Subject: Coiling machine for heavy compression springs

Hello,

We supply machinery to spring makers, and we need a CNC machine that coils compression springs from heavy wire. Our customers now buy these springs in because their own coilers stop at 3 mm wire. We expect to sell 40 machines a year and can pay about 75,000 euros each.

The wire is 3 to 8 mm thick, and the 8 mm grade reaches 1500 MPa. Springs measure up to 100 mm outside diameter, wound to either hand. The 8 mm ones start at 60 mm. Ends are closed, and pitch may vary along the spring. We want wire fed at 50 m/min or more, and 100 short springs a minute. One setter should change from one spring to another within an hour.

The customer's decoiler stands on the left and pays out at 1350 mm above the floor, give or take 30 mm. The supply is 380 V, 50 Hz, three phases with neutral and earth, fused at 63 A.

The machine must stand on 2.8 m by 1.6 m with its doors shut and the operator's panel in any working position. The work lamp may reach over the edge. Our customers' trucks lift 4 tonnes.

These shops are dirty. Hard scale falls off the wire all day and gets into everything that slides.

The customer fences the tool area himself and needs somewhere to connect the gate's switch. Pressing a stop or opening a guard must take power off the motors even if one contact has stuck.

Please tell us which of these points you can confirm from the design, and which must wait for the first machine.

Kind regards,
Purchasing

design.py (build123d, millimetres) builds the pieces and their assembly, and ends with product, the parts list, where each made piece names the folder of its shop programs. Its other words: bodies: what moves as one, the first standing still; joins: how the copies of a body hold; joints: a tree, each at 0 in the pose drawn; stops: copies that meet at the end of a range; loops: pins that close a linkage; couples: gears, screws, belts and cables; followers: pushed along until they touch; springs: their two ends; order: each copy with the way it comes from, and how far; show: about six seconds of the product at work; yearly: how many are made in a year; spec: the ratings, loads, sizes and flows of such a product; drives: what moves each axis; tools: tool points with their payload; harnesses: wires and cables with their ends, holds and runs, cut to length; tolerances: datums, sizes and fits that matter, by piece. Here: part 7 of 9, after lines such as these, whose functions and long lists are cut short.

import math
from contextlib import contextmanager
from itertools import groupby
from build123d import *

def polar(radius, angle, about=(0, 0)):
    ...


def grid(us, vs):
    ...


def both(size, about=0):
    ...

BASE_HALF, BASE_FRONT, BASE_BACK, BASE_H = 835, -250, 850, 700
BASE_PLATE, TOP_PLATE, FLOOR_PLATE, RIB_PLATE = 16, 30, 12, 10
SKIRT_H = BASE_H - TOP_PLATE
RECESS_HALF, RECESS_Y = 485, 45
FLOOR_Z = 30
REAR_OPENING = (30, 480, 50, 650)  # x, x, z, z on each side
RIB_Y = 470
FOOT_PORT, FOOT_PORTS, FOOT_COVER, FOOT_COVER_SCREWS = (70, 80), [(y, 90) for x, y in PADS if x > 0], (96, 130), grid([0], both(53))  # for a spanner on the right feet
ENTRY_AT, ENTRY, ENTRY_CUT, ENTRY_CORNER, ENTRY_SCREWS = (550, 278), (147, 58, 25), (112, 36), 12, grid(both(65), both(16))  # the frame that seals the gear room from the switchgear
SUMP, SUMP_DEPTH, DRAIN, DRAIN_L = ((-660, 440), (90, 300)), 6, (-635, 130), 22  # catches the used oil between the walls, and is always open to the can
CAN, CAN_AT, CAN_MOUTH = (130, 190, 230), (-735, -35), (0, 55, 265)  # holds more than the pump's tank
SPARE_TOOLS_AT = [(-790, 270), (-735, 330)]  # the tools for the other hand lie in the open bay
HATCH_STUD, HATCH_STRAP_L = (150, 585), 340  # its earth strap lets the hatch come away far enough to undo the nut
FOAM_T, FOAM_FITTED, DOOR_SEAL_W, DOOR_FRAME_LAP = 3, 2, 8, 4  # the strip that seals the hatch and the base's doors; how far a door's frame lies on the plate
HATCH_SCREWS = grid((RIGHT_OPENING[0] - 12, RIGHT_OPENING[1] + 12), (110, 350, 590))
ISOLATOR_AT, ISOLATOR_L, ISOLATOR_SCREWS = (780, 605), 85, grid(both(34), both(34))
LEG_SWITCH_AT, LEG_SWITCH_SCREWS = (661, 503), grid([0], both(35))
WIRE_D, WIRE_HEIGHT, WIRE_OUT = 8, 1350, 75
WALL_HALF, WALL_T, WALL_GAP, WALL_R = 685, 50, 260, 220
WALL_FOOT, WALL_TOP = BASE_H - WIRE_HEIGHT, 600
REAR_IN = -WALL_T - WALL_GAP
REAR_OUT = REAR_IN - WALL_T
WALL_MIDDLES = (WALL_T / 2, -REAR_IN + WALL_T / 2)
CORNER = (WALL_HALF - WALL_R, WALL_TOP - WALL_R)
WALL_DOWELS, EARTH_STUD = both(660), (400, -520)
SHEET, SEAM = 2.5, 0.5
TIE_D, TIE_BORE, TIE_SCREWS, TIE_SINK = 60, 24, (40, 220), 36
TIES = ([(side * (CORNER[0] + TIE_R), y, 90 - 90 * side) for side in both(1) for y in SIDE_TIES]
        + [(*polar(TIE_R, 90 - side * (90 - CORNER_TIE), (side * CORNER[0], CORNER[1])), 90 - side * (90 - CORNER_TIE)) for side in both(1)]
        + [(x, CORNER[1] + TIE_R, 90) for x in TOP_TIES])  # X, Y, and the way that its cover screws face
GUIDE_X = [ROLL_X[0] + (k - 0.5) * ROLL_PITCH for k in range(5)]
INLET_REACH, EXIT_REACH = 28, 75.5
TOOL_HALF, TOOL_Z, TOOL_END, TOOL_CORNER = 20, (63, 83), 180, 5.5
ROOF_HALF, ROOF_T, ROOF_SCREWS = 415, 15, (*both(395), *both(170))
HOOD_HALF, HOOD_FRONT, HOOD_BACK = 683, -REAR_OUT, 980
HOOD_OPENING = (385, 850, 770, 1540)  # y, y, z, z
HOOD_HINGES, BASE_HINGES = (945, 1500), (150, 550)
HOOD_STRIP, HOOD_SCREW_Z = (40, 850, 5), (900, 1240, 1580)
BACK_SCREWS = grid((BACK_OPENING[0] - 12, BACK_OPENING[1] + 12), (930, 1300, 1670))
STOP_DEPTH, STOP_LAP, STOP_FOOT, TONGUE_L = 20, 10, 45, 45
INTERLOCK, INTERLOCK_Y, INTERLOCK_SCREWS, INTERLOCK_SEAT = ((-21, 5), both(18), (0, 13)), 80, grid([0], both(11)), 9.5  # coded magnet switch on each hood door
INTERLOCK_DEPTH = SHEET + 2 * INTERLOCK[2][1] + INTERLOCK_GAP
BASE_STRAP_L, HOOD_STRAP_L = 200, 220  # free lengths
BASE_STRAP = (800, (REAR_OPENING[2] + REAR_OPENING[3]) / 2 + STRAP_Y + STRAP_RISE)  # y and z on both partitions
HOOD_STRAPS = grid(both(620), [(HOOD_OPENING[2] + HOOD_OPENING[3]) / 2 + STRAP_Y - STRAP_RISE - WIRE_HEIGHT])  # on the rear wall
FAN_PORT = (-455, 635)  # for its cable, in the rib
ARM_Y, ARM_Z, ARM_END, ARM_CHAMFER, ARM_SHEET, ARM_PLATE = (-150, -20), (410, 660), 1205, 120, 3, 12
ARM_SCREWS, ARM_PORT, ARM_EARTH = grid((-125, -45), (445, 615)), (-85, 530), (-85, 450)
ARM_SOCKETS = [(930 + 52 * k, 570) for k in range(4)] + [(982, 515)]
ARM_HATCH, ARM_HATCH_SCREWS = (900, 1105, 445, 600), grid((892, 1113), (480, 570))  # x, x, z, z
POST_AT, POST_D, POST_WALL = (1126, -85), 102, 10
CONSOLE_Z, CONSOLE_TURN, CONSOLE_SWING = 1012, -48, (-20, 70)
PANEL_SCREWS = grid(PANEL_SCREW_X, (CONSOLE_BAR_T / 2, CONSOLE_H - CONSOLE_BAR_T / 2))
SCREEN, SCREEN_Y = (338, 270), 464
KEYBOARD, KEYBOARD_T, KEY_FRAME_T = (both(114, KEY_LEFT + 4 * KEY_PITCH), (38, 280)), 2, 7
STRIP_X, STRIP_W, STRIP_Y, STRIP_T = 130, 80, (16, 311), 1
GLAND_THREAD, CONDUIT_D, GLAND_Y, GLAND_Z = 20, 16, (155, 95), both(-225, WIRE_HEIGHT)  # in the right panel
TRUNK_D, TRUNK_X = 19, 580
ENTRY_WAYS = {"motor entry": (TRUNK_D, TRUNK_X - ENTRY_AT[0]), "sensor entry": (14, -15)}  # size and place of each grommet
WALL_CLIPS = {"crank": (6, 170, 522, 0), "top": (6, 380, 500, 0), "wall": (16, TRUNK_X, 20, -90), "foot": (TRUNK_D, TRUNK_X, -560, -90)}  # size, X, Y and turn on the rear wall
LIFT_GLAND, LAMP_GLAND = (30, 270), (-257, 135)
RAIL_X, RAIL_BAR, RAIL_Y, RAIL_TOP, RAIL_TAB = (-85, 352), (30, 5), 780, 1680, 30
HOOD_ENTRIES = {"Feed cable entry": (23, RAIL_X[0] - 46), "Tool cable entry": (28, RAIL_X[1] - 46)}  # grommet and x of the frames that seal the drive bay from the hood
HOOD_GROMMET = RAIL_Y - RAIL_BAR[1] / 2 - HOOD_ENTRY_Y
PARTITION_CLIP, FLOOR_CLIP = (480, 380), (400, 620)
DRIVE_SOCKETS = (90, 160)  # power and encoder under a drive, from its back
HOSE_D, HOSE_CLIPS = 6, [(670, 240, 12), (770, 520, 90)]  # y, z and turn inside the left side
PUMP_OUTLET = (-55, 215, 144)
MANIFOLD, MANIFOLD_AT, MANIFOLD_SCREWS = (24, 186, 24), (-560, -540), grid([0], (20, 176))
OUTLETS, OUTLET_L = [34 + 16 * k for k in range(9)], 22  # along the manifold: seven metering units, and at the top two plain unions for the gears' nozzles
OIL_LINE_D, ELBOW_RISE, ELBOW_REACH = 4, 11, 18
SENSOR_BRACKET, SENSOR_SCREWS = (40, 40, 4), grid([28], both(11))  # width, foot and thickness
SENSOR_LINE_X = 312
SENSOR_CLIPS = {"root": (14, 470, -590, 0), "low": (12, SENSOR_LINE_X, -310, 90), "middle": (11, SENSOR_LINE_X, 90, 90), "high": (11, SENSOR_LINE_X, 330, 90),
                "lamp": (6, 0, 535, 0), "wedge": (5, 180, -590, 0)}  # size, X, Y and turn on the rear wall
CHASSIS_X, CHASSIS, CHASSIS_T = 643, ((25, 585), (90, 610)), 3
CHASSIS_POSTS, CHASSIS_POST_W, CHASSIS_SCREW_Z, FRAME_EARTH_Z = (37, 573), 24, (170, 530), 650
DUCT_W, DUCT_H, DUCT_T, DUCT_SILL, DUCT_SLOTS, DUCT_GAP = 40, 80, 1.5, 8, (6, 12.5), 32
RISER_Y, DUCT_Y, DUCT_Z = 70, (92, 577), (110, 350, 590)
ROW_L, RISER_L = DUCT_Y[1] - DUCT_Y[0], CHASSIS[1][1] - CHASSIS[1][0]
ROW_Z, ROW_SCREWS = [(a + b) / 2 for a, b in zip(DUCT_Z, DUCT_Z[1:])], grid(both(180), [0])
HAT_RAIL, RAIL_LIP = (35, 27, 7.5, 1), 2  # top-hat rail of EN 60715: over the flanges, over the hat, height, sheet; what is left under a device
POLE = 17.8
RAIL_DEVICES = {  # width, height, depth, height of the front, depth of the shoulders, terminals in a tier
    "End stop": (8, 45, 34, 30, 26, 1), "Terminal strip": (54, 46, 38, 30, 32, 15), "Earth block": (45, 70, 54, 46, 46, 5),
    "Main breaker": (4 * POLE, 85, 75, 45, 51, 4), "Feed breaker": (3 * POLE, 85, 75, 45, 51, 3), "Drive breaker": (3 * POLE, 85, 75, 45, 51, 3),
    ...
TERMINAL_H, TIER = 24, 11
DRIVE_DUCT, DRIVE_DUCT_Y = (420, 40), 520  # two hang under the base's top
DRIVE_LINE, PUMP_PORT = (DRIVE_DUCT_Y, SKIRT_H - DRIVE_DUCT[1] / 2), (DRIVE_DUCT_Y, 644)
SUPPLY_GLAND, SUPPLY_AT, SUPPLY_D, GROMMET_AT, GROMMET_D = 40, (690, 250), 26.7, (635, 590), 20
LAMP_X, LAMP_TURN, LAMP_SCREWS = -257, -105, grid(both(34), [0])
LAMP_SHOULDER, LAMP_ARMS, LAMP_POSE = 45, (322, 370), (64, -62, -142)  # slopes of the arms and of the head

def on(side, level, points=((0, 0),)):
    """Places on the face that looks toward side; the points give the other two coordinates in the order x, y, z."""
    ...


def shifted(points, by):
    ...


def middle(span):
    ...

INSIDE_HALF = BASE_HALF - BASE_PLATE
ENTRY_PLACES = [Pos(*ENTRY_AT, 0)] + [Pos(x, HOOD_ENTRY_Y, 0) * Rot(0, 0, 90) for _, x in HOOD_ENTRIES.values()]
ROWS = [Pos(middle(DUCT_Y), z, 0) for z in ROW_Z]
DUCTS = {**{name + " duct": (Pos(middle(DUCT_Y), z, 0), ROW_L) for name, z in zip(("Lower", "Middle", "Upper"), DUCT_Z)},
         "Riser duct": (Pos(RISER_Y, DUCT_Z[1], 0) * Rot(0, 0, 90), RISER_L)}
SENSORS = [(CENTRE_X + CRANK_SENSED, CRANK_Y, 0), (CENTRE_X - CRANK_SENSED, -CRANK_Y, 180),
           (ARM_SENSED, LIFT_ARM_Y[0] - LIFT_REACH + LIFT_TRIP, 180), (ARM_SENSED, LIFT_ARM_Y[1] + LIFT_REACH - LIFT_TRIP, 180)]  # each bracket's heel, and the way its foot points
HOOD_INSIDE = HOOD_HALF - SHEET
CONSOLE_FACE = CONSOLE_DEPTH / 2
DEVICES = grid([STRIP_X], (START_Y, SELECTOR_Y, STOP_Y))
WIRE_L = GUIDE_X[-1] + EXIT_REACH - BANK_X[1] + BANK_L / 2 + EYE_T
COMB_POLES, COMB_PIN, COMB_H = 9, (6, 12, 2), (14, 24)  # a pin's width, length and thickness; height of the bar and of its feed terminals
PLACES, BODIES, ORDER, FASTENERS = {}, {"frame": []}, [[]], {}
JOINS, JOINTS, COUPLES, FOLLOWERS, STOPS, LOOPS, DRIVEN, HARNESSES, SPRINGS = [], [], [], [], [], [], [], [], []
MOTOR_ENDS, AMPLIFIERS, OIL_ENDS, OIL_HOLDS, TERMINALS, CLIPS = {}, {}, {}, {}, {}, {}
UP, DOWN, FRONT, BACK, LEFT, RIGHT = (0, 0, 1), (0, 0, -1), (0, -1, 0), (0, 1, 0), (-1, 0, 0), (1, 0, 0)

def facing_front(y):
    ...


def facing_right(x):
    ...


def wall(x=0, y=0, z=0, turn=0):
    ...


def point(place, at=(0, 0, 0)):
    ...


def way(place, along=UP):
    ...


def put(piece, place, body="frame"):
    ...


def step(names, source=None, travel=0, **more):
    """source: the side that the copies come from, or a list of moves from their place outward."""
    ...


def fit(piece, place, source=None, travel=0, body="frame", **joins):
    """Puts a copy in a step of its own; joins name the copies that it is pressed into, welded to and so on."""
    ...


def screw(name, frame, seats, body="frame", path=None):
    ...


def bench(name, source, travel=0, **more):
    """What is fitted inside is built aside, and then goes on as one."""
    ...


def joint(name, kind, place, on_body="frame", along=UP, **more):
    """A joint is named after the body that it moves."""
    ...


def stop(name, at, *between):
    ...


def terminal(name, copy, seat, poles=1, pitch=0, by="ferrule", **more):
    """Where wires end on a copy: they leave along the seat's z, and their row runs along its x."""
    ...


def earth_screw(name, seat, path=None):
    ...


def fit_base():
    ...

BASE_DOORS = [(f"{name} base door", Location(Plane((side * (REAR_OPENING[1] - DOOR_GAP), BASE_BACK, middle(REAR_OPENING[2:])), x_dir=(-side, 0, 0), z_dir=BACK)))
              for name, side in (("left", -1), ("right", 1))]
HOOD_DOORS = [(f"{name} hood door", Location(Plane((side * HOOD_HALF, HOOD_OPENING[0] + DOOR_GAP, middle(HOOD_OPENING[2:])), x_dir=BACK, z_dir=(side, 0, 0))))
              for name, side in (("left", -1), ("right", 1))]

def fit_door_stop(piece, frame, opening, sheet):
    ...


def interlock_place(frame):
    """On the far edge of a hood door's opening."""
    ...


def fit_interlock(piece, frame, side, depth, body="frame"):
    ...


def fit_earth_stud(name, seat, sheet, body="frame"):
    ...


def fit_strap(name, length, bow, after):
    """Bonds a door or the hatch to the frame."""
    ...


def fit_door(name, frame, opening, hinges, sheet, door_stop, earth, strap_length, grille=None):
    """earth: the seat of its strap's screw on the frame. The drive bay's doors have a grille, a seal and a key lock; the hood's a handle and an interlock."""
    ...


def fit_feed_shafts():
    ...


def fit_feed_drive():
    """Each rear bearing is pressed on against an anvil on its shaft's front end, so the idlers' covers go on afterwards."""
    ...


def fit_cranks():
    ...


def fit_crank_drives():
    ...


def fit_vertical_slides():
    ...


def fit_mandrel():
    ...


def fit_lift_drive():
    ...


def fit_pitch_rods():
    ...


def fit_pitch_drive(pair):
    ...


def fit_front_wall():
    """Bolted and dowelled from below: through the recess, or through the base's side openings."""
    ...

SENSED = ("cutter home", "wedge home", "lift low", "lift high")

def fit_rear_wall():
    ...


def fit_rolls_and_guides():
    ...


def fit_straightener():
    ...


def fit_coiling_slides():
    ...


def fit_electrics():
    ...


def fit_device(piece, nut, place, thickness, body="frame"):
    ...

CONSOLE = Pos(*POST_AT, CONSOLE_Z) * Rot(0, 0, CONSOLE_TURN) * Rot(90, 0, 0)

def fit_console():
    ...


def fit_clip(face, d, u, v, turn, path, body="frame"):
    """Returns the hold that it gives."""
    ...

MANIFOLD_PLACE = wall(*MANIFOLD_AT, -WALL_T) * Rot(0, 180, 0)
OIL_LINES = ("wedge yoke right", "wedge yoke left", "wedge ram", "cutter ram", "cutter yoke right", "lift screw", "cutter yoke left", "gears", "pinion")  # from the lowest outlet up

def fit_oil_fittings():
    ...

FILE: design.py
def lay_oil_lines(after):
    outlets = {line + " outlet": {"on": "Oil manifold-1", "by": "fitting", "at": point(MANIFOLD_PLACE, (-MANIFOLD[0] / 2 - OUTLET_L, y, MANIFOLD[2] / 2)), "out": RIGHT}
               for line, y in zip(OIL_LINES, OUTLETS)}
    HARNESSES.append({
        "name": "Oil lines", "after": after, "holds": OIL_HOLDS, "ends": {**outlets, **OIL_ENDS},
        "runs": [*[[outlet, length, "a"] for outlet, length in zip(outlets, (165, 160, 155, 155, 155, 155, 160, 165))],
                 {"via": ["a", 275, "b", 190, "d", 168, "e", 127, "f", 272, [18, 85, 1385], [18, 85, 1485], "g"], "cover": "ties"},
                 ["b", 135, "wedge yoke left"], ["b", 310, "c", 175, "wedge yoke right"], ["d", 145, "wedge ram"],
                 ["g", 140, "cutter ram"], ["g", 260, "cutter yoke left"], ["g", 270, [10, 110, 1620], "gears"], ["pinion outlet", 285, "pinion"],
                 ["g", 205, "h", 140, "cutter yoke right"], ["h", 255, "i", 145, "lift screw"]],
        "cables": [{"kind": "white PA hose 4x2.5", "d": OIL_LINE_D, "from": line + " outlet", "to": line} for line in OIL_LINES]})


def fit_oil_main():
    pump, side = PLACES["Oil pump"][0], facing_right(-INSIDE_HALF)
    holds = {f"c{k}": fit_clip(side, HOSE_D, *clip, [(30, 0, 0), (0, -250, 0), (-100, 0, 0)]) for k, clip in enumerate(HOSE_CLIPS, 1)}
    HARNESSES.append({
        "name": "Oil main", "after": holds["c2"]["by"], "holds": holds,
        "ends": {"pump": {"on": "Oil pump-1", "by": "fitting", "at": point(pump, PUMP_OUTLET), "out": LEFT},
                 "manifold": {"on": "Oil manifold-1", "by": "fitting", "at": point(MANIFOLD_PLACE, (0, 0, MANIFOLD[2] / 2)), "out": DOWN}},
        "runs": [["pump", 740, [-700, 150, 445], [-750, 310, 400], [-780, 400, 315], [-800, 530, 240], "c1", 340, [-810, 760, 300], "c2",
                  1045, [-740, 680, 630], [-570, 150, 580], [-560, 62, 660], "manifold"]],
        "cables": [{"kind": "white PA hose 6x3", "d": HOSE_D, "from": "pump", "to": "manifold"}]})  # PA12: 45 bar in use, bursts at 135
    place = Pos(*CAN_AT, FLOOR_Z)
    can = fit("Waste oil can", place, [(0, 0, 5), (0, 130, 0), (-300, 0, 0)], rests=["Base floor-1"])
    HARNESSES.append({
        "name": "Oil drain", "after": can,
        "ends": {"sump": {"on": "Drain fitting-1", "by": "fitting", "at": [*DRAIN, SKIRT_H - DRAIN_L], "out": DOWN},
                 "can": {"on": can, "by": "fitting", "at": point(place, CAN_MOUTH), "out": UP}},
        "runs": [["sump", 415, [-720, 60, 500], "can"]],
        "cables": [{"kind": "clear PU hose 10x8", "d": 10, "from": "sump", "to": "can"}]})


PHASES = [("U", "black"), ("V", "brown"), ("W", "grey"), ("PE", "green-yellow")]
BRAKE = [("brake+", "white 0.75 mm2", 1), ("brake-", "blue 0.75 mm2", 1)]
ENCODER = ("6x0.25 screened twisted-pair cable", 6.1, [(net, colour, 0.2) for net, colour in (
    ("5V", "red"), ("0V", "black"), ("data+", "blue"), ("data-", "white"), ("battery+", "orange"), ("battery-", "brown"))])

POWER = {axis: (f"4x{mm2} screened cable", d, [(*phase, amps) for phase in PHASES] + more)
         for axes, mm2, d, amps, more in ((["feed"], 10, 17, 29, []), (["cutter", "wedge"], 4, 13, 13, BRAKE), (["mandrel lift"], 0.5, 6, 0.6, []),
                                          (["upper point", "lower point", "push pitch"], 1.5, 8.5, 8.4, [])) for axis in axes}


def motor_harness(name, after, axes, holds, runs):
    ends, cables = {}, []
    for axis in axes:
        drive, underside = AMPLIFIERS[axis]
        for line, depth, by, (kind, d, cores) in zip(("power", "encoder"), DRIVE_SOCKETS, ("ferrule", "D-sub 9"), (POWER[axis], ENCODER)):
            end = f"{axis} {line}"
            if end in MOTOR_ENDS:
                ends[end] = MOTOR_ENDS[end]
                ends[end + " drive"] = {"on": drive, "by": by, "at": point(underside, (0, 0, depth)), "out": DOWN, "row": BACK, "keyed": "marked with its axis"}
                cables.append({"kind": kind, "d": d, "from": end + " drive", "to": end,
                               "cores": [[f"{axis} {net}", str(pin), str(pin), colour, amps] for pin, (net, colour, amps) in enumerate(cores, 1)]})
    HARNESSES.append({"name": name, "after": after, "ends": ends, "holds": holds, "runs": runs, "cables": cables})


def conduit(*via):
    return {"via": list(via), "cover": "conduit 12"}


def fit_wall_cables():
    panel, roof = facing_right(WALL_HALF), Pos(*LIFT_GLAND, WIRE_HEIGHT + WALL_TOP + ROOF_T)
    holds = {name: CLIPS[name] for name in WALL_CLIPS}
    earth_screw("wall earth", wall(*EARTH_STUD, REAR_IN, -90), [(0, -40, 0), (0, 0, 300), (400, 0, 0)])
    holds["bay"] = fit_clip(facing_right(RECESS_HALF + BASE_PLATE), TRUNK_D, *PARTITION_CLIP, -90, [(400, 0, 0)])
    holds["floor"] = fit_clip(Pos(0, 0, FLOOR_Z), TRUNK_D, *FLOOR_CLIP, 180, [(0, 0, 60), (0, 300, 0)])
    entry = Pos(*ENTRY_AT, BASE_H)
    frame = fit("Cable entry", entry, [(0, 0, 5), (300, 0, 0)])
    screw("Cap screw M5x35", entry, on("+Z", ENTRY[2], ENTRY_SCREWS), path=[(0, 0, 150), (0, -100, 0), (300, 0, 0)])
    CLIPS.update({name: {"by": frame, "at": point(entry, (x, 0, ENTRY[2] / 2)), "along": UP} for name, (_, x) in ENTRY_WAYS.items()})
    holds["entry"] = CLIPS["motor entry"]
    glands = [(fit("Conduit gland", roof, UP, 30), roof)]
    with bench("right panel", RIGHT, 60):
        fit("Right panel", panel * Pos(0, 0, -SHEET))
        glands += [(fit_device("Conduit gland", "Gland nut", panel * at, SHEET), panel * at) for at in on("+Z", 0, grid(GLAND_Y, GLAND_Z))]
    holds.update({f"g{k}": {"by": gland, "at": point(place, (0, 0, 8)), "along": way(place, DOWN)} for k, (gland, place) in enumerate(glands)})
    MOTOR_ENDS["mandrel lift power"] = {"on": "Lift motor case-1", "by": "ferrule", "at": point(PLACES["Lift motor case"][0], (44.5, 0, -190)), "out": BACK, "fitted_in_place": True}
    motor_harness("Wall motors", "@right panel", ("upper point", "lower point", "mandrel lift"), holds, [
        conduit("mandrel lift power", 240, [-60, 215, 2045], "g0"), ["g0", 200, "crank", 213, "top", 605, [560, 285, 1700], "wall"],
        conduit("upper point power", 360, [790, 100, 1610], "g1"), ["g1", 320, "wall"],
        conduit("upper point encoder", 430, [830, -50, 1570], [810, 40, 1550], "g3"), ["g3", 365, "wall"],
        conduit("lower point power", 360, [790, 100, 1090], "g2"), ["g2", 440, "foot"],
        conduit("lower point encoder", 335, [820, 70, 1070], "g4"), ["g4", 475, "foot"],
        {"via": ["wall", 600, "foot", 81, "entry", 435, [TRUNK_X, 290, 620], "bay", 485, [570, 570, 190], [493, 620, 110], "floor"], "cover": "ties"},
        ["bay", 330, [550, 550, 290], "mandrel lift power drive"],
        ["floor", 445, "upper point power drive"], ["floor", 420, "upper point encoder drive"],
        ["floor", 380, "lower point power drive"], ["floor", 345, "lower point encoder drive"]])


def fit_hood_cables():
    rails, hangers, entries, foot = [], [], [], [(0, RAIL_Y - RAIL_TAB)]
    for x, piece, place in zip(RAIL_X, HOOD_ENTRIES, ENTRY_PLACES[1:]):
        entry, line = place * Pos(0, 0, BASE_H), Pos(x, 0, 0)
        entries.append({"by": fit(piece, entry, [(0, 0, 5), (0, 400, 0)]), "at": point(entry, (HOOD_GROMMET, 0, ENTRY[2] / 2)), "along": DOWN})
        screw("Cap screw M5x35", entry, on("+Z", ENTRY[2], ENTRY_SCREWS))
        hangers.append(fit("Cable hanger", line, [(0, 0, -60), (0, 300, 0)]))
        screw("Cap screw M6x16", line, on("-Z", SKIRT_H - RAIL_BAR[1], foot), path=[(0, 0, -60), (-40, 0, 0), (0, 300, 0)])
        rails.append(fit("Cable rail", line, UP, 1400))
        screw("Cap screw M6x16", line, on("+Z", BASE_H + RAIL_BAR[1], foot), path=[(0, 0, 60), (40, 0, 0), (0, 300, 0)])
        last = screw("Cap screw M6x16", line, on("+Y", HOOD_FRONT + RAIL_BAR[1], [(0, RAIL_TOP - RAIL_TAB)]), path=[(0, 30, 0), (-40, 0, 0), (0, 700, 0)])[0]

    def tied(k, *heights):
        return {"entry": entries[k], **{f"t{n}": {"tie": (rails if z > BASE_H else hangers)[k], "at": [RAIL_X[k] - (RAIL_BAR[0] + d) / 2, RAIL_Y - RAIL_BAR[1] / 2, z], "along": DOWN}
                                        for n, (z, d) in enumerate(heights, 1)}}

    def pair(axis, hold, lengths, tail="", *points):
        return [[f"{axis} {line}{tail}", length, *points, hold] for line, length in zip(("power", "encoder"), lengths)]

    motor_harness("Feed motor", last, ["feed"], tied(0, (520, 23), (330, 23)), [
        *pair("feed", "entry", (285, 310)), ["entry", 200, "t1", 192, "t2"], *pair("feed", "t2", (585, 530), " drive", [-230, 660, 70])])
    motor_harness("Hood motors", last, ("cutter", "push pitch", "wedge"), tied(1, (1560, 19), (1080, 22), (520, 28), (330, 28), (1320, 19), (880, 22)), [
        *pair("cutter", "t1", (228, 230)), *pair("push pitch", "t2", (335, 305)), *pair("wedge", "entry", (137, 140)),
        {"via": ["t1", 241, "t5", 241, "t2", 201, "t6", 175, "entry", 200, "t3", 192, "t4"], "cover": "ties"},
        *pair("cutter", "t4", (735, 685), " drive", [100, 720, 130]), *pair("wedge", "t4", (640, 580), " drive", [170, 700, 140]),
        *pair("push pitch", "t4", (385, 315), " drive", [365, 690, 220])])


CHASSIS_FACE = facing_right(CHASSIS_X)
STRIPS = ("console", "arm", "mains", "sensors", "doors")
SWITCHGEAR = [  # each row from front to back
    [*[(name, "Terminal strip") for name in STRIPS], ("relay", "Pump relay"), ("safety", "Safety relay"), ("fuses", "Circuit protector"), ("controller", "Motion controller")],
    [("24 V", "Power supply"), ("control", "Control breaker"), ("lift", "Lift breaker"), ("slides", "Drive breaker"), ("cutters", "Drive breaker"), ("rolls", "Feed breaker"),
     ("K2, K1", "Contactor pair"), ("main", "Main breaker"), ("earth", "Earth block")]]
FITTED_DUCTS = {}


def fit_duct(piece, place, length, height, path):
    fit(piece, place, path)
    screw("Button screw M5x10", place, on("+Z", DUCT_T, ROW_SCREWS), path=[way(place, (0, 0, height)), *path])
    FITTED_DUCTS[piece] = place, length, height, path, []


def cover_ducts(ducts):
    for duct in ducts:
        place, length, height, path, _ = FITTED_DUCTS[duct]
        fit(f"Duct cover {length}", place * Pos(0, 0, height), path, snap=[duct + "-1"])


def fit_switchgear():
    side, gland, places = facing_right(BASE_HALF) * Pos(*ISOLATOR_AT, 0), on("+Y", BASE_BACK, [SUPPLY_AT])[0], {}
    isolator = fit("Isolator", side, RIGHT, 100)
    screw("Button screw M4x16", side, on("+Z", 6, ISOLATOR_SCREWS))
    for name, seat in zip(("isolator in", "isolator out"), on("-Z", -ISOLATOR_L, grid([0], both(15)))):
        terminal(name, isolator, side * seat, 4, 14)
    CLIPS["supply"] = {"by": fit("Supply gland", gland, BACK, 30), "at": point(gland, (0, 0, 15)), "along": FRONT}
    earth_screw("frame earth", CHASSIS_FACE * Pos(CHASSIS_POSTS[1], FRAME_EARTH_Z, -CHASSIS_T), [(30, 0, 0), (0, 0, -80), (250, 0, 0)])
    fit("Cable bush", Pos(*GROMMET_AT, BASE_H), UP, 20, press=["Base top-1"])
    fit("Cable bush", on("+X", -RECESS_HALF, [PUMP_PORT])[0], [(30, 0, 0), (0, 0, -25), (0, 400, 0)], press=["Left partition-1"])
    fit("Cable bush", on("+Y", RIB_Y, [FAN_PORT])[0], [(0, 20, 0), (0, 0, -25), (0, 400, 0)], press=["Base rib-1"])
    with bench("chassis", RIGHT, 250):
        fit("Chassis plate", CHASSIS_FACE)
        for row, devices in zip(ROWS, SWITCHGEAR):
            rail = fit("Hat rail", CHASSIS_FACE * row, RIGHT, 20)
            screw("Button screw M5x10", CHASSIS_FACE * row, on("+Z", HAT_RAIL[3], ROW_SCREWS))
            x = 4 - ROW_L / 2
            for name, piece in [(None, "End stop"), *devices, (None, "End stop")]:
                w, h, depth, *_, poles = RAIL_DEVICES[piece]
                places[name], x = CHASSIS_FACE * row * Pos(x + w / 2, 0, 0), x + w
                device = fit(piece, places[name], BACK, ROW_L, clamp=[] if name else [rail])
                for bridged in BRIDGES.get(name, []):
                    fit(f"Terminal bridge {len(bridged)}", places[name] * Pos((bridged[0] + len(bridged) / 2) * w / poles - w / 2, 0, depth), RIGHT, 20, press=[device])
                units = name.split(", ") if name else []
                for k, unit in enumerate(units):
                    at = [((k + 0.5) * w / len(units) - w / 2, TERMINAL_H)]
                    for end, seat in zip(("top", "bottom"), on("+Y", h / 2, at) + on("-Y", -h / 2, at)):
                        terminal(f"{unit} {end}", device, places[name] * seat, poles // len(units), w / poles)
        comb = places["cutters"] * Pos(0, -RAIL_DEVICES["Drive breaker"][1] / 2, 0)
        busbar = fit("Comb busbar", comb, [(0, 0, -15), (150, 0, 0)], clamp=["Feed breaker-1"])
        terminal("comb", busbar, comb * on("-Y", -COMB_H[1], [(3 * POLE, TERMINAL_H)])[0], 3, POLE)
        for name, seat in zip(("network", "controller bus out"), on("-Y", -RAIL_DEVICES["Motion controller"][1] / 2, [(10, LEVELS["console"]), (40, TERMINAL_H)])):
            terminal(name, "Motion controller-1", places["controller"] * seat, by="RJ45", keyed="by the cable's colour")
        for piece, (place, length) in DUCTS.items():
            fit_duct(piece, CHASSIS_FACE * place, length, DUCT_H, [(200, 0, 0)])
    screw("Cap screw M6x12", CHASSIS_FACE, on("+Z", 0, grid(CHASSIS_POSTS, CHASSIS_SCREW_Z)))
    for name, side in (("Right", 1), ("Left", -1)):
        fit_duct(name + " drive duct", on("-Z", SKIRT_H, [(side * DRIVE_DUCT[0] / 2, DRIVE_DUCT_Y)])[0], *DRIVE_DUCT, [(0, 0, -32), (side * 42, 0, 0), (0, 400, 0)])


# ---------------------------------------------------------------- circuit and looms
LEVELS = {"cabinet": TERMINAL_H, "console": 52, "sensors": 70}  # how high each loom lies in the ducts
LINES = (("L1", "brown"), ("L2", "black"), ("L3", "grey"), ("N", "blue"), ("PE", "green-yellow"))
BRANCHES = {"rolls": (10, 24, ["feed"]), "cutters": (4, 14, ["wedge", "cutter"]), "slides": (4, 13, ["push pitch", "lower point", "upper point"])}  # mm2, amps, drives
SERVOS = [axis for *_, axes in reversed(BRANCHES.values()) for axis in axes]
SIGNAL, PLUS, MINUS = ("0.5 mm2 violet", 0.2), ("0.75 mm2 red", 2), ("0.75 mm2 white", 2)
LIVE, NEUTRAL, EARTH = ("1 mm2 brown", 3), ("1 mm2 blue", 3), ("1 mm2 green-yellow", 0)
FIELD = {  # terminal by terminal of each strip: net, wire, the pin that it comes from in the cabinet, and those that it goes to in the machine
    "console": [("+24V console", PLUS, "fuses top.3", "display.1", "start button.1", "selector.1", "handwheel.1"), ("0V", MINUS, "fuses top.8", "display.2", "handwheel.2"),
                ("PE", EARTH, "earth bottom.6", "display.3"),
                ("stop a1", SIGNAL, "safety top.1", "stop button.1"), ("stop a2", SIGNAL, "arm top.3", "stop button.2"),
                ("stop b1", SIGNAL, "safety top.3", "stop button.3"), ("stop b2", SIGNAL, "arm top.5", "stop button.4"),
                *[(f"input {k}", SIGNAL, f"controller top.{k}", pin) for k, pin in enumerate(("start button.2", "selector.2", "selector.3", "handwheel.3", "handwheel.4"), 1)]],
    "arm": [("+24V field", PLUS, "fuses top.4", *[f"socket {k}.1" for k in (1, 5, 2, 3)]), ("0V", MINUS, "fuses top.9", *[f"socket {k}.3" for k in (1, 5, 2, 3)]),
            ("stop a2", SIGNAL, None, "arm stop.1"), ("stop a3", SIGNAL, "doors top.1", "socket 4.2"),
            ("stop b2", SIGNAL, None, "arm stop.3"), ("stop b3", SIGNAL, "doors top.5", "socket 4.4"),
            *[(f"input {n}", SIGNAL, f"controller top.{n}", f"socket {k}.4") for n, k in enumerate((1, 2, 3, 5), 6)], ("decoiler", SIGNAL, "controller top.17", "socket 5.2"),
            ("safe", SIGNAL, "safety top.5", "leg switch.1"), ("not off", SIGNAL, "K1 bottom.4", "leg switch.2"), ("coil", SIGNAL, "K1 top.4", "leg switch.3")],
    "mains": [("L", LIVE, "control bottom.1", "outlet.1"), ("L", LIVE, "24 V bottom.1", "fan.1"), ("L", LIVE, "relay top.1"),
              ("N control", NEUTRAL, "control bottom.2", "outlet.2"), ("N control", NEUTRAL, "24 V bottom.2", "fan.2"), ("N control", NEUTRAL, None, "pump.2"),
              ("pump", LIVE, "relay top.2", "pump.1"),
              *[("PE", EARTH, f"earth bottom.{k}", pin) for k, pin in enumerate(("pump.3", "fan.3", "outlet.3", "arm earth.1"), 1)]],
    "sensors": [("+24V field", PLUS, "fuses bottom.4", "lamp.1"), *[("+24V field", SIGNAL, None, name + ".1") for name in SENSED],
                ("0V", MINUS, "fuses bottom.9", "lamp.2"), *[("0V", SIGNAL, None, name + ".3") for name in SENSED],
                *[(f"input {k}", SIGNAL, f"controller top.{k}", name + ".4") for k, name in enumerate(SENSED, 11)]],
    "doors": [("stop a3", SIGNAL, None, "left hood door.1"), ("stop a4", SIGNAL, None, "left hood door.2"),
              ("stop a4", SIGNAL, None, "right hood door.1"), ("stop a5", SIGNAL, "safety top.2", "right hood door.2"),
              ("stop b3", SIGNAL, None, "left hood door.3"), ("stop b4", SIGNAL, None, "left hood door.4"),
              ("stop b4", SIGNAL, None, "right hood door.3"), ("stop b5", SIGNAL, "safety top.4", "right hood door.4"),
              ("+24V field", SIGNAL, "fuses bottom.4", "oil switch.1"), ("input 10", SIGNAL, "controller top.10", "oil switch.2")]}
BRIDGES = {strip: [poles for net, rows in groupby(enumerate(FIELD[strip]), lambda row: row[1][0]) if len(poles := [k for k, _ in rows]) > 1 and net != "PE"]
           for strip in STRIPS}  # a plug-in bridge joins neighbouring terminals of one net; each PE terminal has its own wire to the earth block
PATCH = ("green Cat5e screened patch cable", 5)
SENSOR_CORES, MAINS_CORES = ("brown", "white", "blue", "black"), ("brown", "blue", "green-yellow")
JACKETS = {**dict.fromkeys(SENSED, ("3x0.34 PUR cable", 4.7, SENSOR_CORES)), **{name: ("4x0.34 PUR cable", 5.2, SENSOR_CORES) for name, _ in HOOD_DOORS},
           **dict.fromkeys(("pump", "fan", "outlet"), ("3x0.75 PUR cable", 5.7, MAINS_CORES)), "lamp": ("2x0.75 PUR cable", 6, MAINS_CORES),
           "oil switch": ("2x0.34 PUR cable", 4.5, SENSOR_CORES)}  # kind, diameter, colours by pin


def through_ducts(spots):
    """Marks where a bundle crosses the ducts' walls, and names the duct that holds most of a long one."""
    trace = [a + (b - a) * k / math.ceil((b - a).length / 4) for a, b in zip(map(Vector, spots), map(Vector, spots[1:])) for k in range(math.ceil((b - a).length / 4))]
    found = {}
    for piece, (place, length, height, _, gaps) in FITTED_DUCTS.items():
        origin, axes = place.position, [Vector(way(place, axis)) for axis in (RIGHT, BACK, UP)]
        local = [[axis.dot(spot - origin) for axis in axes] for spot in trace]
        inside = [abs(x) < (length + DUCT_GAP) / 2 and abs(y) < DUCT_W / 2 and 0 < z < height for x, y, z in local]
        gaps += [(p[0], math.copysign(DUCT_W / 2, p[1])) for p, q, a, b in zip(local, local[1:], inside, inside[1:]) if a != b and max(abs(p[1]), abs(q[1])) >= DUCT_W / 2]
        if sum(inside) > max(0.55 * len(trace), 50):
            found = {"in": piece + "-1"}
    return found


class Loom:
    """A harness that is dressed by hand along straight ways, and cut to their length."""

    def __init__(self, name, after):
        self.ends, self.holds, self.runs, self.wires, self.cables = {}, {}, [], [], []
        HARNESSES.append({"name": name, "after": after, **vars(self)})
        self.stretches, self.covers = [], {}

    def end(self, name, pin=0):
        entry, seat, poles, pitch = TERMINALS[name]
        end = self.ends.setdefault(name, dict(entry))
        if pitch:
            tier, pole = divmod(int(pin) - 1, poles)
            pins = end.setdefault("pins", {})
            pins[pin] = point(Pos(tier * TIER, 0, 0) * seat, ((pole - (poles - 1) / 2) * pitch, 0, 0))
            end["at"] = [round(middle((min(axis), max(axis))), 2) for axis in zip(*pins.values())]

    def wire(self, net, kind, *pins):
        """From pin to pin; to an end that has a jacket it is a core of that cable."""
        for pair in zip(pins, pins[1:]):
            (start, a), (finish, b) = (pin.split(".") for pin in pair)
            self.end(start, a)
            self.end(finish, b)
            if finish in JACKETS:
                sort, d, colours = JACKETS[finish]
                cable = next((cable for cable in self.cables if cable["to"] == finish), None) or self.cable(sort, d, start, finish, cores=[])
                cable["cores"].append([net, a, b, colours[int(b) - 1], kind[1]])
            else:
                self.wires.append([net, *pair, *kind])

    def cable(self, kind, d, start, finish, **more):
        for name in {start, finish} - set(self.ends):
            self.end(name)
        self.cables.append({"kind": kind, "d": d, "from": start, "to": finish, **more})
        return self.cables[-1]

    def field(self, strip, only=""):
        for k, (net, kind, _, *pins) in enumerate(FIELD[strip], 1):
            if pins and pins[0].startswith(only):
                self.wire(net, kind, f"{strip} bottom.{k}", *pins)

    def at(self, stop):
        return tuple({**self.ends, **self.holds}[stop]["at"]) if isinstance(stop, str) else tuple(stop)

    def hold(self, at, along, **more):
        """A breakout, unless more says what holds it."""
        name = f"h{len(self.holds) + 1}"
        self.holds[name] = {**more, "at": [round(v, 2) for v in at], "along": along}
        return name

    def run(self, *stops, **more):
        """Through ends and holds, and the corners between them."""
        names = [k for k, stop in enumerate(stops) if isinstance(stop, str)]
        for a, b in zip(names, names[1:]):
            self.stretches.append(stops[a:b + 1])
            self.covers[stops[a], stops[b]] = more

    def close(self):
        """A breakout from which nothing branches is only a corner."""
        for name in [name for name, hold in self.holds.items() if not {"by", "tie"} & set(hold)]:
            meeting = [stops for stops in self.stretches if name in (stops[0], stops[-1])]
            if len(meeting) == 2:
                a, b = (stops if stops[0] == name else stops[::-1] for stops in meeting)
                self.stretches = [stops for stops in self.stretches if name not in (stops[0], stops[-1])] + [(*a[:0:-1], self.holds.pop(name)["at"], *b[1:])]
        for stops in self.stretches:
            spots = [self.at(stop) for stop in stops]
            self.runs.append({"via": [stops[0], 0, *[[round(v, 2) for v in spot] for spot in spots[1:-1]], stops[-1]], "dressed": True, **through_ducts(spots),
                              **self.covers.get((stops[0], stops[-1]), {})})

    def drop(self, fork, end, **more):
        """From a breakout square across to the line in which the wires leave their end."""
        spot, out = Vector(self.at(end)), Vector(self.ends[end]["out"])
        corner = spot + out * out.dot(Vector(self.at(fork)) - spot)
        aside = (corner - self.at(fork)).length
        self.run(fork, *([corner] if aside > 50 or aside > (corner - spot).length / 2 else [spot + out * 35] if aside > 20 else []), end, **more)

    def along(self, k, level):
        """Lays one of the chassis' ducts and the wires to the rows beside it; returns the first and the last breakout."""
        near = [name for name, end in self.ends.items() if DUCT_Y[0] < end["at"][1] < DUCT_Y[1] and 0 < end["at"][0] - CHASSIS_X < DUCT_H
                and abs(end["at"][2] - DUCT_Z[k]) < ROW_Z[0] - DUCT_Z[0]]
        forks = []
        for name in sorted(near, key=lambda name: self.at(name)[1]):
            y = self.at(name)[1] - (40 if self.ends[name]["by"] == "RJ45" else 0)
            if not forks or y - self.at(forks[-1])[1] > 20:
                forks.append(self.hold((CHASSIS_X + level, y, DUCT_Z[k]), BACK))
            self.drop(forks[-1], name)
        if forks[1:]:
            self.run(*forks)
        return forks[0], forks[-1]


def wire_cabinet():
    loom, links, x = Loom("Cabinet", "Left drive duct-1"), Loom("Main links", "@chassis"), CHASSIS_X + LEVELS["cabinet"]
    TERMINALS["works"] = {"by": "open", "at": [SUPPLY_AT[0], BASE_BACK + 90, SUPPLY_AT[1]], "out": FRONT}, None, 0, 0
    TERMINALS["supply"] = {"by": "strip", "at": [SUPPLY_AT[0], BASE_BACK - 40, SUPPLY_AT[1]], "along": FRONT}, None, 0, 0
    loads = (*[sum(amps for _, amps, _ in BRANCHES.values())] * 3, LIVE[1], 0)
    loom.cable("5x25 cable", SUPPLY_D, "works", "supply", cores=[[net, str(k), str(k), colour, amps] for k, ((net, colour), amps) in enumerate(zip(LINES, loads), 1)])
    for k, ((net, colour), amps) in enumerate(zip(LINES[:4], loads), 1):
        stages = [(loom, "", "supply", "isolator in"), (loom, " isolated", "isolator out", "main bottom"),
                  (links, " fused", "main top", "K1 top"), (loom, " switched", "K2 bottom", "comb")]
        for harness, stage, *ends in stages[:2] if net == "N" else stages:
            harness.wire(net + stage, (f"25 mm2 {colour}", amps), *[f"{name}.{k}" for name in ends])
    links.run("main top", *[(*links.at(name)[:2], DUCT_Z[2] - 33) for name in links.ends], "K1 top")
    links.close()
    loom.wire("PE", ("25 mm2 green-yellow", 0), "supply.5", "earth bottom.5")
    loom.wire("PE", ("16 mm2 green-yellow", 0), "earth top.5", "frame earth.1")
    for branch, (mm2, amps, axes) in BRANCHES.items():
        for k, (net, colour) in enumerate(LINES[:3], 1):
            loom.wire(f"{net} {branch}", (f"{mm2} mm2 {colour}", amps), *[f"{name}.{k}" for name in (branch + " top", *axes)])
    for k, axis in zip((2, 3, 4, 7, 8, 9), SERVOS):
        loom.wire("PE", ("10 mm2 green-yellow", 0), f"earth top.{k}", axis + ".4")
    for net, kind, *pins in [
            ("L1 fused", ("10 mm2 brown", 3), "K1 top.7", "control top.1"), ("N fused", ("10 mm2 blue", 3), "main top.4", "control top.2"),
            ("L1 slides", ("4 mm2 brown", 2), "slides top.4", "lift top.1"), ("N fused", ("10 mm2 blue", 2), "control top.4", "lift top.2"),
            ("L lift", LIVE, "lift bottom.1", "lift drive.1"), ("N lift", NEUTRAL, "lift bottom.2", "lift drive.2"),
            ("+24V", ("1.5 mm2 red", 8), "24 V top.1", "fuses top.5"), ("0V", ("1.5 mm2 white", 8), "24 V top.2", "fuses top.10"),
            ("0V>PE", ("1.5 mm2 green-yellow", 0), "24 V top.3", "earth bottom.7"), ("PE", EARTH, "earth bottom.8", "24 V bottom.3"),
            ("PE", ("2.5 mm2 green-yellow", 0), "earth top.10", "lift drive.3"),
            ("+24V drives", ("1 mm2 red", 4), "fuses top.1", *[axis + ".5" for axis in SERVOS]), ("0V", ("1 mm2 white", 4), "fuses top.6", *[axis + ".6" for axis in SERVOS]),
            ("+24V control", PLUS, "fuses bottom.2", "controller bottom.1", "safety bottom.1"), ("+24V control", PLUS, "fuses bottom.2", "safety bottom.5"),
            ("0V", MINUS, "fuses bottom.7", "controller bottom.2", "safety bottom.2", "relay bottom.2"), ("0V", MINUS, "fuses top.7", "K2 bottom.6", "K1 bottom.6", "lift drive.6"),
            ("reset", SIGNAL, "safety top.6", "K1 bottom.5"), ("K1 dropped", SIGNAL, "K1 top.5", "K2 top.5"), ("dropped", SIGNAL, "K2 bottom.5", "safety top.7"),
            ("input 15", SIGNAL, "safety top.8", "controller top.15"),
            ("+24V control", PLUS, "fuses top.2", "safety bottom.3"), ("enabled", SIGNAL, "safety bottom.4", "lift drive.7", *[axis + ".7" for axis in SERVOS]),
            ("coil", SIGNAL, "K1 top.4", "feed.8"), ("ready", SIGNAL, "feed.9", "K1 top.6", "safety bottom.6"), ("K2 coil", SIGNAL, "safety bottom.7", "K2 top.6"),
            ("lift up", SIGNAL, "controller top.18", "lift drive.4"), ("lift down", SIGNAL, "controller top.19", "lift drive.5"), ("oil", SIGNAL, "controller bottom.3", "relay bottom.1"),
            *[(net, kind, source, f"{strip} top.{k}") for strip in STRIPS for k, (net, kind, source, *_) in enumerate(FIELD[strip], 1) if source]]:
        loom.wire(net, kind, *pins)
    loom.field("mains", ("fan", "pump"))
    loom.field("doors", "oil switch")
    loom.cable(*PATCH, "controller bus out", SERVOS[0] + " bus in")

    low, mid, top = (loom.along(k, LEVELS["cabinet"]) for k in range(3))
    tee = loom.hold((x, RISER_Y, DUCT_Z[1]), UP)
    loom.run(low[0], (x, RISER_Y, DUCT_Z[0]), tee, (x, RISER_Y, DUCT_Z[2]), top[0])
    loom.run(tee, mid[0])
    fork = loom.hold((SUPPLY_AT[0], ISOLATOR_AT[0] - 30, DUCT_Z[1] + 70), UP)
    loom.runs.append(["works", 75, loom.hold(**CLIPS["supply"]), 55, "supply"])
    loom.run("supply", (SUPPLY_AT[0], ISOLATOR_AT[0] - 30, SUPPLY_AT[1]), fork, cover="orange sleeve")
    loom.run(mid[1], (x, DUCT_Y[1] + 40, DUCT_Z[1]), (SUPPLY_AT[0], ISOLATOR_AT[0] - 30, DUCT_Z[1]), fork, cover="sleeve")
    for name, behind in (("isolator in", 68), ("isolator out", 98)):
        at = loom.at(name)
        loom.run(fork, (at[0] - behind, *at[1:]), name, cover="orange sleeve")
    y, z = DRIVE_LINE
    loom.run(top[1], (x, CHASSIS_POSTS[1] + 55, DUCT_Z[2]), (CHASSIS_X, CHASSIS_POSTS[1] + 55, FRAME_EARTH_Z), "frame earth")
    lift = loom.hold((loom.at("lift drive")[0], y, z), LEFT)
    loom.run(top[1], (x, y, z + 5), lift)
    loom.drop(lift, "lift drive")
    forks = {name: loom.hold((loom.at(name)[0], y, z), LEFT) for name in (SERVOS[0] + " bus in", *SERVOS)}
    last, wall_x = loom.hold((-440, y, z), LEFT), 3 - RECESS_HALF
    loom.run(lift, *forks.values(), last)
    for name, fork in forks.items():
        loom.drop(fork, name)
    pump = loom.at("pump")
    under_top = [loom.hold((pump[0], v, SKIRT_H - 5), FRONT, by="tape", on="Base top-1") for v in (400, 170)]
    loom.run(last, (wall_x + 15, *PUMP_PORT), (pump[0], *PUMP_PORT), *under_top)
    for name in ("pump", "oil switch"):
        loom.drop(under_top[1], name)
    fan = loom.at("fan")
    loom.run(last, *[(FAN_PORT[0], v, FAN_PORT[1]) for v in both(-30, RIB_Y - RIB_PLATE / 2)], (wall_x, fan[1], FAN_PORT[1]),
             *[loom.hold((wall_x, fan[1], v), DOWN, by="tape", on="Left partition-1") for v in (560, 420)], "fan")
    loom.close()


def wire_drives():
    for a, b in zip(SERVOS, SERVOS[1:]):
        loom, ends = Loom(f"Bus to the {b} drive", "@chassis"), (a + " bus out", b + " bus in")
        loom.cable(*PATCH, *ends)
        loom.run(ends[0], *[Vector(loom.at(end)) + (0, 0, 56) for end in ends], ends[1])
        loom.close()
    loom = Loom("Brake resistor", "@chassis")
    for pin, net in enumerate(("link+", "chopper", "thermostat out", "thermostat in"), 1):
        loom.wire(net, ("2.5 mm2 white silicone", 4) if pin < 3 else ("0.5 mm2 black silicone", 0.1), f"chopper.{pin}", f"resistor.{pin}")
    loom.wire("PE", ("2.5 mm2 green-yellow silicone", 0), "chopper.5", "resistor.5")
    loom.drop("resistor", "chopper", cover="twisted")
    loom.close()
    cover_ducts([duct for duct in FITTED_DUCTS if duct not in DUCTS])


def wire_console():
    loom, x = Loom("Console", "@chassis"), CHASSIS_X + LEVELS["console"]
    loom.field("console")
    loom.field("arm")
    loom.wire("fence a", SIGNAL, "arm stop.2", "socket 4.1")
    loom.wire("fence b", SIGNAL, "arm stop.4", "socket 4.3")
    loom.field("mains", ("outlet", "arm earth"))
    loom.cable("grey Cat5e screened patch cable", PATCH[1], "network", "display network")
    y, z = ARM_PORT
    leg, root, clip, back = loom.hold((x, y + 60, z), FRONT), loom.hold((BASE_HALF + 30, y, z), RIGHT), loom.hold(**CLIPS["arm"]), loom.hold(**CLIPS["display"])
    loom.run(loom.along(0, LEVELS["console"])[0], (x, RISER_Y, DUCT_Z[0]), (x, RISER_Y, z), leg)
    loom.run(leg, (LEG_SWITCH_AT[0], y - 40, LEG_SWITCH_AT[1]), "leg switch", cover="spiral")
    loom.run(leg, (x, y, z), root, (BASE_HALF + 70, y, z), (BASE_HALF + 70, y, loom.at(clip)[2]), clip, cover="braid")
    forks = [loom.hold((u, y + 25, z), RIGHT) for u, _ in ARM_SOCKETS[:4]]
    loom.run(root, *forks, cover="ties")
    loom.run(forks[0], (BASE_HALF + 50, y + 35, z - 25), "arm earth")
    for name in (*[f"socket {k}" for k in range(1, 6)], "outlet", "arm stop"):
        loom.drop(min(forks, key=lambda fork: abs(loom.at(fork)[0] - loom.at(name)[0])), name)
    loom.runs.append({"via": [clip, 835, [POST_AT[0] - 25, y, ARM_Z[1] - 15], [*POST_AT, ARM_Z[1] + 60], [*POST_AT, CONSOLE_Z], back], "cover": "braid"})
    up = way(CONSOLE, BACK)
    split = loom.hold(point(CONSOLE, (0, SCREEN_Y - 40, -25)), up)
    loom.run(back, split, cover="braid")
    loom.run(split, point(CONSOLE, (0, SCREEN_Y + 60, -42)), "display network")
    loom.drop(split, "display")
    forks = {name: loom.hold(point(CONSOLE, (STRIP_X, v + 20, -25)), DOWN) for name, (_, v) in zip(("start button", "selector", "stop button"), DEVICES)}
    loom.run(split, point(CONSOLE, (STRIP_X, SCREEN_Y - 40, -25)), *forks.values(), cover="ties")
    for name, fork in (*forks.items(), ("handwheel", forks["stop button"])):
        loom.drop(fork, name)
    loom.close()
    lead = Loom("Keyboard lead", "@console front")
    lead.ends["keyboard"] = {"board": "Keyboard-1", "ref": "J1"}
    lead.cable("USB cable", 4, "keyboard", "display USB", amps=0.1)
    lead.runs.append(["keyboard", 185, point(CONSOLE, (middle(KEYBOARD[0]), KEYBOARD[1][1], -40)), "display USB"])


def wire_sensors():
    loom, x = Loom("Sensors and lamp", "@chassis"), CHASSIS_X + LEVELS["sensors"]
    loom.field("sensors")
    loom.wire("PE", ("6 mm2 green-yellow", 0), "earth top.1", "wall earth.1")

    def inside(u, v, off=20):
        return point(wall(u, v, REAR_IN + off))

    clips = {name: loom.hold(**CLIPS[name]) for name in (*SENSOR_CLIPS, "gland", "sensor entry")}
    port_x, port_y, _ = CLIPS["sensor entry"]["at"]
    rise, foot = loom.hold((x, port_y, DUCT_Z[2]), BACK), SENSOR_CLIPS["root"][2]
    loom.run(loom.along(0, LEVELS["sensors"])[0], (x, RISER_Y, DUCT_Z[0]), (x, RISER_Y, DUCT_Z[2]), rise, cover="ties")
    loom.run(loom.along(2, LEVELS["sensors"])[0], rise)
    loom.run(rise, (x, port_y, SKIRT_H - 25), (port_x, port_y, SKIRT_H - 25), clips["sensor entry"], (port_x, port_y, WIRE_HEIGHT + foot), clips["root"])
    earth, corner = loom.hold(inside(EARTH_STUD[0], foot, 10), LEFT), loom.hold(inside(SENSOR_LINE_X + 40, foot, 10), LEFT)
    forks = {name: loom.hold(inside(SENSOR_LINE_X, y - 50), UP) for name, (_, y, _) in zip(SENSED, SENSORS) if name != "wedge home"}
    top = SENSOR_CLIPS["lamp"][2]
    loom.run(clips["root"], earth, corner, inside(SENSOR_LINE_X, foot, 10), clips["low"], forks["lift low"], clips["middle"], forks["lift high"], clips["high"], forks["cutter home"], cover="ties")
    loom.run(earth, "wall earth")
    u, v = SENSORS[1][0] - SENSOR_BRACKET[2] / 2, SENSORS[1][1] - SENSOR_BRACKET[0] / 2 - 2.4
    forks["wedge home"] = loom.hold(inside(u, v, 60), FRONT, tie="Sensor bracket-2")
    loom.run(corner, clips["wedge"], inside(u, foot, 6), inside(u, v, 10), forks["wedge home"])
    for name, fork in forks.items():
        behind, start = Vector(loom.at(name)) + Vector(loom.ends[name]["out"]) * 65, Vector(loom.at(fork)) + Vector(loom.holds[fork]["along"]) * 25
        loom.run(fork, *[start][:name == "wedge home"], (behind.X, start.Y, behind.Z), behind, name)
    gland = loom.at(clips["gland"])
    loom.run(forks["cutter home"], inside(SENSOR_LINE_X, top), clips["lamp"], inside(-60, top, 6), (*LAMP_GLAND, WIRE_HEIGHT + top), clips["gland"])
    loom.runs.append([clips["gland"], 130, [LAMP_X, gland[1] - 25, gland[2] + 45], "lamp"])
    loom.close()


def wire_interlocks():
    loom, x = Loom("Interlocks", "@hood"), CHASSIS_X + LEVELS["sensors"]
    loom.field("doors", ("left", "right"))
    y, z, side = BASE_BACK - 10, BASE_H + 4, HOOD_INSIDE - 3
    post = loom.hold((*GROMMET_AT, 625), UP, tie="Chassis post-2")
    fork = loom.hold((GROMMET_AT[0], y - 60, z + 1), BACK, by="tape", on="Base top-1")
    loom.run(loom.along(0, LEVELS["sensors"])[0], (x, GROMMET_AT[1], DUCT_Z[0]), (*GROMMET_AT, DUCT_Z[0] + 30),
             *[loom.hold((*GROMMET_AT, v), UP, by="tape", on="Chassis post-2") for v in (180, 400)], post)
    loom.run(post, (*GROMMET_AT, z + 30), fork)
    across = [(GROMMET_AT[0], y, z), *[loom.hold((u, y, z), LEFT, by="tape", on="Base top-1") for u in (500, 150, -200, -550)]]
    for k, (name, _), sign, way_there in zip((1, 2), HOOD_DOORS, both(1), (across, [])):
        sheet = loom.hold((sign * side, y + 40, 930), UP, by="tape", on=f"Hood side-{k}")
        lead = Vector(loom.at(name))
        loom.run(fork, *way_there, (sign * (side - 10), y, z), sheet, (lead.X, y + 40, 970), lead - (0, 0, 40), name)
    loom.close()

def fit_hood():
    fit("Left panel", facing_right(-WALL_HALF), UP, 1100)
    fit("Top cover", wall(-CORNER[0], CORNER[1], -WALL_T) * Rot(0, 180, 0), UP, 260)
    fit("Top cover", wall(*CORNER, REAR_IN), UP, 260)
    for x, y, turn in TIES:
        screw("Button screw M6x12", wall(x, y, REAR_IN, turn), on("+X", TIE_D / 2 + SHEET, grid([0], TIE_SCREWS)))
    strips = [facing_front(HOOD_FRONT) * Pos(x, 0, 0) for x in both(HOOD_INSIDE - HOOD_STRIP[0] / 2)]
    with bench("hood", BACK, 650):
        back = fit("Hood back", Location())
        sides = [fit("Hood side", facing_right(-HOOD_HALF), LEFT, 30, weld=[back]), fit("Hood side", facing_right(HOOD_INSIDE), RIGHT, 30, weld=[back])]
        fit("Hood roof", Location(), UP, 260, weld=[back, *sides])
        for side, strip, (_, frame) in zip(sides, strips, HOOD_DOORS):
            fit("Hood strip", strip, FRONT, 30, weld=[side])
            fit_door_stop("Hood door stop", frame, HOOD_OPENING, side)
        for name, frame in HOOD_DOORS:
            fit("Switch bracket", interlock_place(frame), way(frame, DOWN), 20)
            screw("Button screw M4x6", interlock_place(frame), on("-Z", -STOP_DEPTH - SHEET, INTERLOCK_SCREWS))
            terminal(name, *fit_interlock("Door switch", frame, "+Z", INTERLOCK_DEPTH), by="lead")
    for side, strip in zip(both(1), strips):
        screw("Cap screw M8x20", strip, on("-Z", -HOOD_STRIP[2], grid([0], HOOD_SCREW_Z)), path=[(0, 100, 0), (0, 0, -120), (side * 100, 0, 0)])


def fit_covers():
    cover_ducts(DUCTS)
    hatch, rear, back = facing_right(BASE_HALF + FOAM_FITTED), facing_front(ARM_Y[1]), CONSOLE * Rot(0, 180, 0) * Pos(0, 0, CONSOLE_FACE)
    fit("Hatch seal", facing_right(BASE_HALF), RIGHT, 30, glue=["Base right side-1"])
    earth_screw("hatch frame earth", CHASSIS_FACE * Pos(CHASSIS_POSTS[0], FRAME_EARTH_Z, -CHASSIS_T) * Rot(0, 0, 180), [(155, 0, 0), (0, 0, -80), (125, 0, 0)])
    with bench("hatch", RIGHT, 30):
        fit_earth_stud("hatch", hatch * Location(Plane((*HATCH_STUD, 0), x_dir=LEFT, z_dir=DOWN)), fit("Hatch", hatch))
    shut = screw("Button screw M6x12", hatch, on("+Z", SHEET, HATCH_SCREWS))[-1]
    fit_strap("hatch", HATCH_STRAP_L, (CHASSIS_X + 85, -45, FRAME_EARTH_Z - 20), shut)
    for port in FOOT_PORTS:
        fit("Foot cover seal", facing_right(BASE_HALF) * Pos(*port, 0), RIGHT, 30, glue=["Base right side-1"])
        fit("Foot cover", hatch * Pos(*port, 0), RIGHT, 30)
        screw("Button screw M6x12", hatch, on("+Z", SHEET, shifted(FOOT_COVER_SCREWS, port)))
    fit("Arm cover", rear, BACK, 20)
    screw("Button screw M4x10", rear, on("-Z", -SHEET, ARM_HATCH_SCREWS))
    fit("Console back", back, way(back), 30, "console")
    screw("Button screw M4x10", back, on("+Z", 0, PANEL_SCREWS), "console")
    fit("Hood cover", facing_front(HOOD_BACK), BACK, 30)
    screw("Button screw M5x10", facing_front(HOOD_BACK), on("-Z", -SHEET, BACK_SCREWS))
    for k, (name, frame), seat in zip((1, 2), HOOD_DOORS, on("-Z", REAR_OUT, HOOD_STRAPS)):
        fit_door(name, frame, HOOD_OPENING, HOOD_HINGES, f"Hood side-{k}", f"Hood door stop-{k}", wall() * seat, HOOD_STRAP_L)
    for k, (name, frame), seat in zip((1, 2), BASE_DOORS, on("+X", -RECESS_HALF, [BASE_STRAP]) + on("-X", RECESS_HALF, [BASE_STRAP])):
        fit_door(name, frame, REAR_OPENING, BASE_HINGES, "Base back-1", f"Base door stop-{k}", seat, BASE_STRAP_L, "Outlet filter")


def lay_spare_tools():
    for piece, at in zip(("Left hand cutter", "Left hand wedge"), SPARE_TOOLS_AT):
        fit(piece, Pos(*at, FLOOR_Z - TOOL_Z[0]), [(0, 0, 50), (-200, 0, 0)], rests=["Base floor-1"])


def fit_wire():
    end = wall(GUIDE_X[-1] + EXIT_REACH, 0, WIRE_OUT)
    fit("Wire", end, LEFT, WIRE_L + 25, "wire")
    joint("wire", "slide", end, along=LEFT, range=[0, WIRE_L + 25], loose=True)  # drawn out before the machine is set for another size


def fit_lamp():
    seat = Pos(LAMP_X, WALL_MIDDLES[0], WIRE_HEIGHT + WALL_TOP + ROOF_T)
    foot = seat * Rot(0, 0, LAMP_TURN)
    elbow = polar(LAMP_ARMS[0], LAMP_POSE[0], (0, LAMP_SHOULDER))
    links = zip(("Lamp lower arm", "Lamp upper arm", "Lamp head"), ("lamp shoulder", "lamp elbow", "lamp wrist"),
                ((0, LAMP_SHOULDER), elbow, polar(LAMP_ARMS[1], LAMP_POSE[1], elbow)), LAMP_POSE, ((-15, 45), (0, 60), (-10, 50)))
    parts, carrier = [put("Lamp foot", foot)], "frame"
    for piece, body, (x, z), slope, swing in links:
        place = foot * Pos(x, 0, z) * Rot(0, -slope, 0)
        parts.append(put(piece, place, body))
        joint(body, "hinge", place, carrier, FRONT, range=list(swing), holds_by=parts[-2:])
        carrier = body
    step(parts + [put("Lamp grip", place, carrier)], UP, 200)
    screw("Cap screw M6x16", seat, on("+Z", 6, LAMP_SCREWS))
    terminal("lamp", parts[0], seat * on("+Y", 24, [(0, 12)])[0], fitted_in_place=True)
    gland = Pos(*LAMP_GLAND, seat.position.Z)
    CLIPS["gland"] = {"by": fit("Lamp gland", gland, UP, 30), "at": point(gland, (0, 0, 8)), "along": UP}


fit_base()
fit_front_wall()
fit_feed_shafts()
fit_cranks()
fit_mandrel()
fit_oil_fittings()
PITCH_SCREW = fit_pitch_rods()
fit_rear_wall()
fit_feed_drive()
fit_crank_drives()
fit_pitch_drive(PITCH_SCREW)
fit_lift_drive()
fit_vertical_slides()
fit_coiling_slides()
fit_rolls_and_guides()
fit_straightener()
fit_electrics()
fit_console()
fit_oil_main()
fit_wall_cables()
fit_lamp()
fit_switchgear()
wire_cabinet()
wire_drives()
wire_console()
wire_sensors()
fit_hood_cables()
fit_hood()
wire_interlocks()
fit_covers()
lay_spare_tools()
fit_wire()

# ---------------------------------------------------------------- bill of pieces
BLUE, BLACK, GREEN, OXIDE, BRIGHT, HARD = "#1c3590 paint", "#17181f paint", "#8fa39b paint", "blackened steel", "bright steel", "dark grey steel"
S235, S355, DC01, C45, CRMO = "mild steel S235", "structural steel S355", "steel DC01", "steel C45", "alloy steel 42CrMo4"
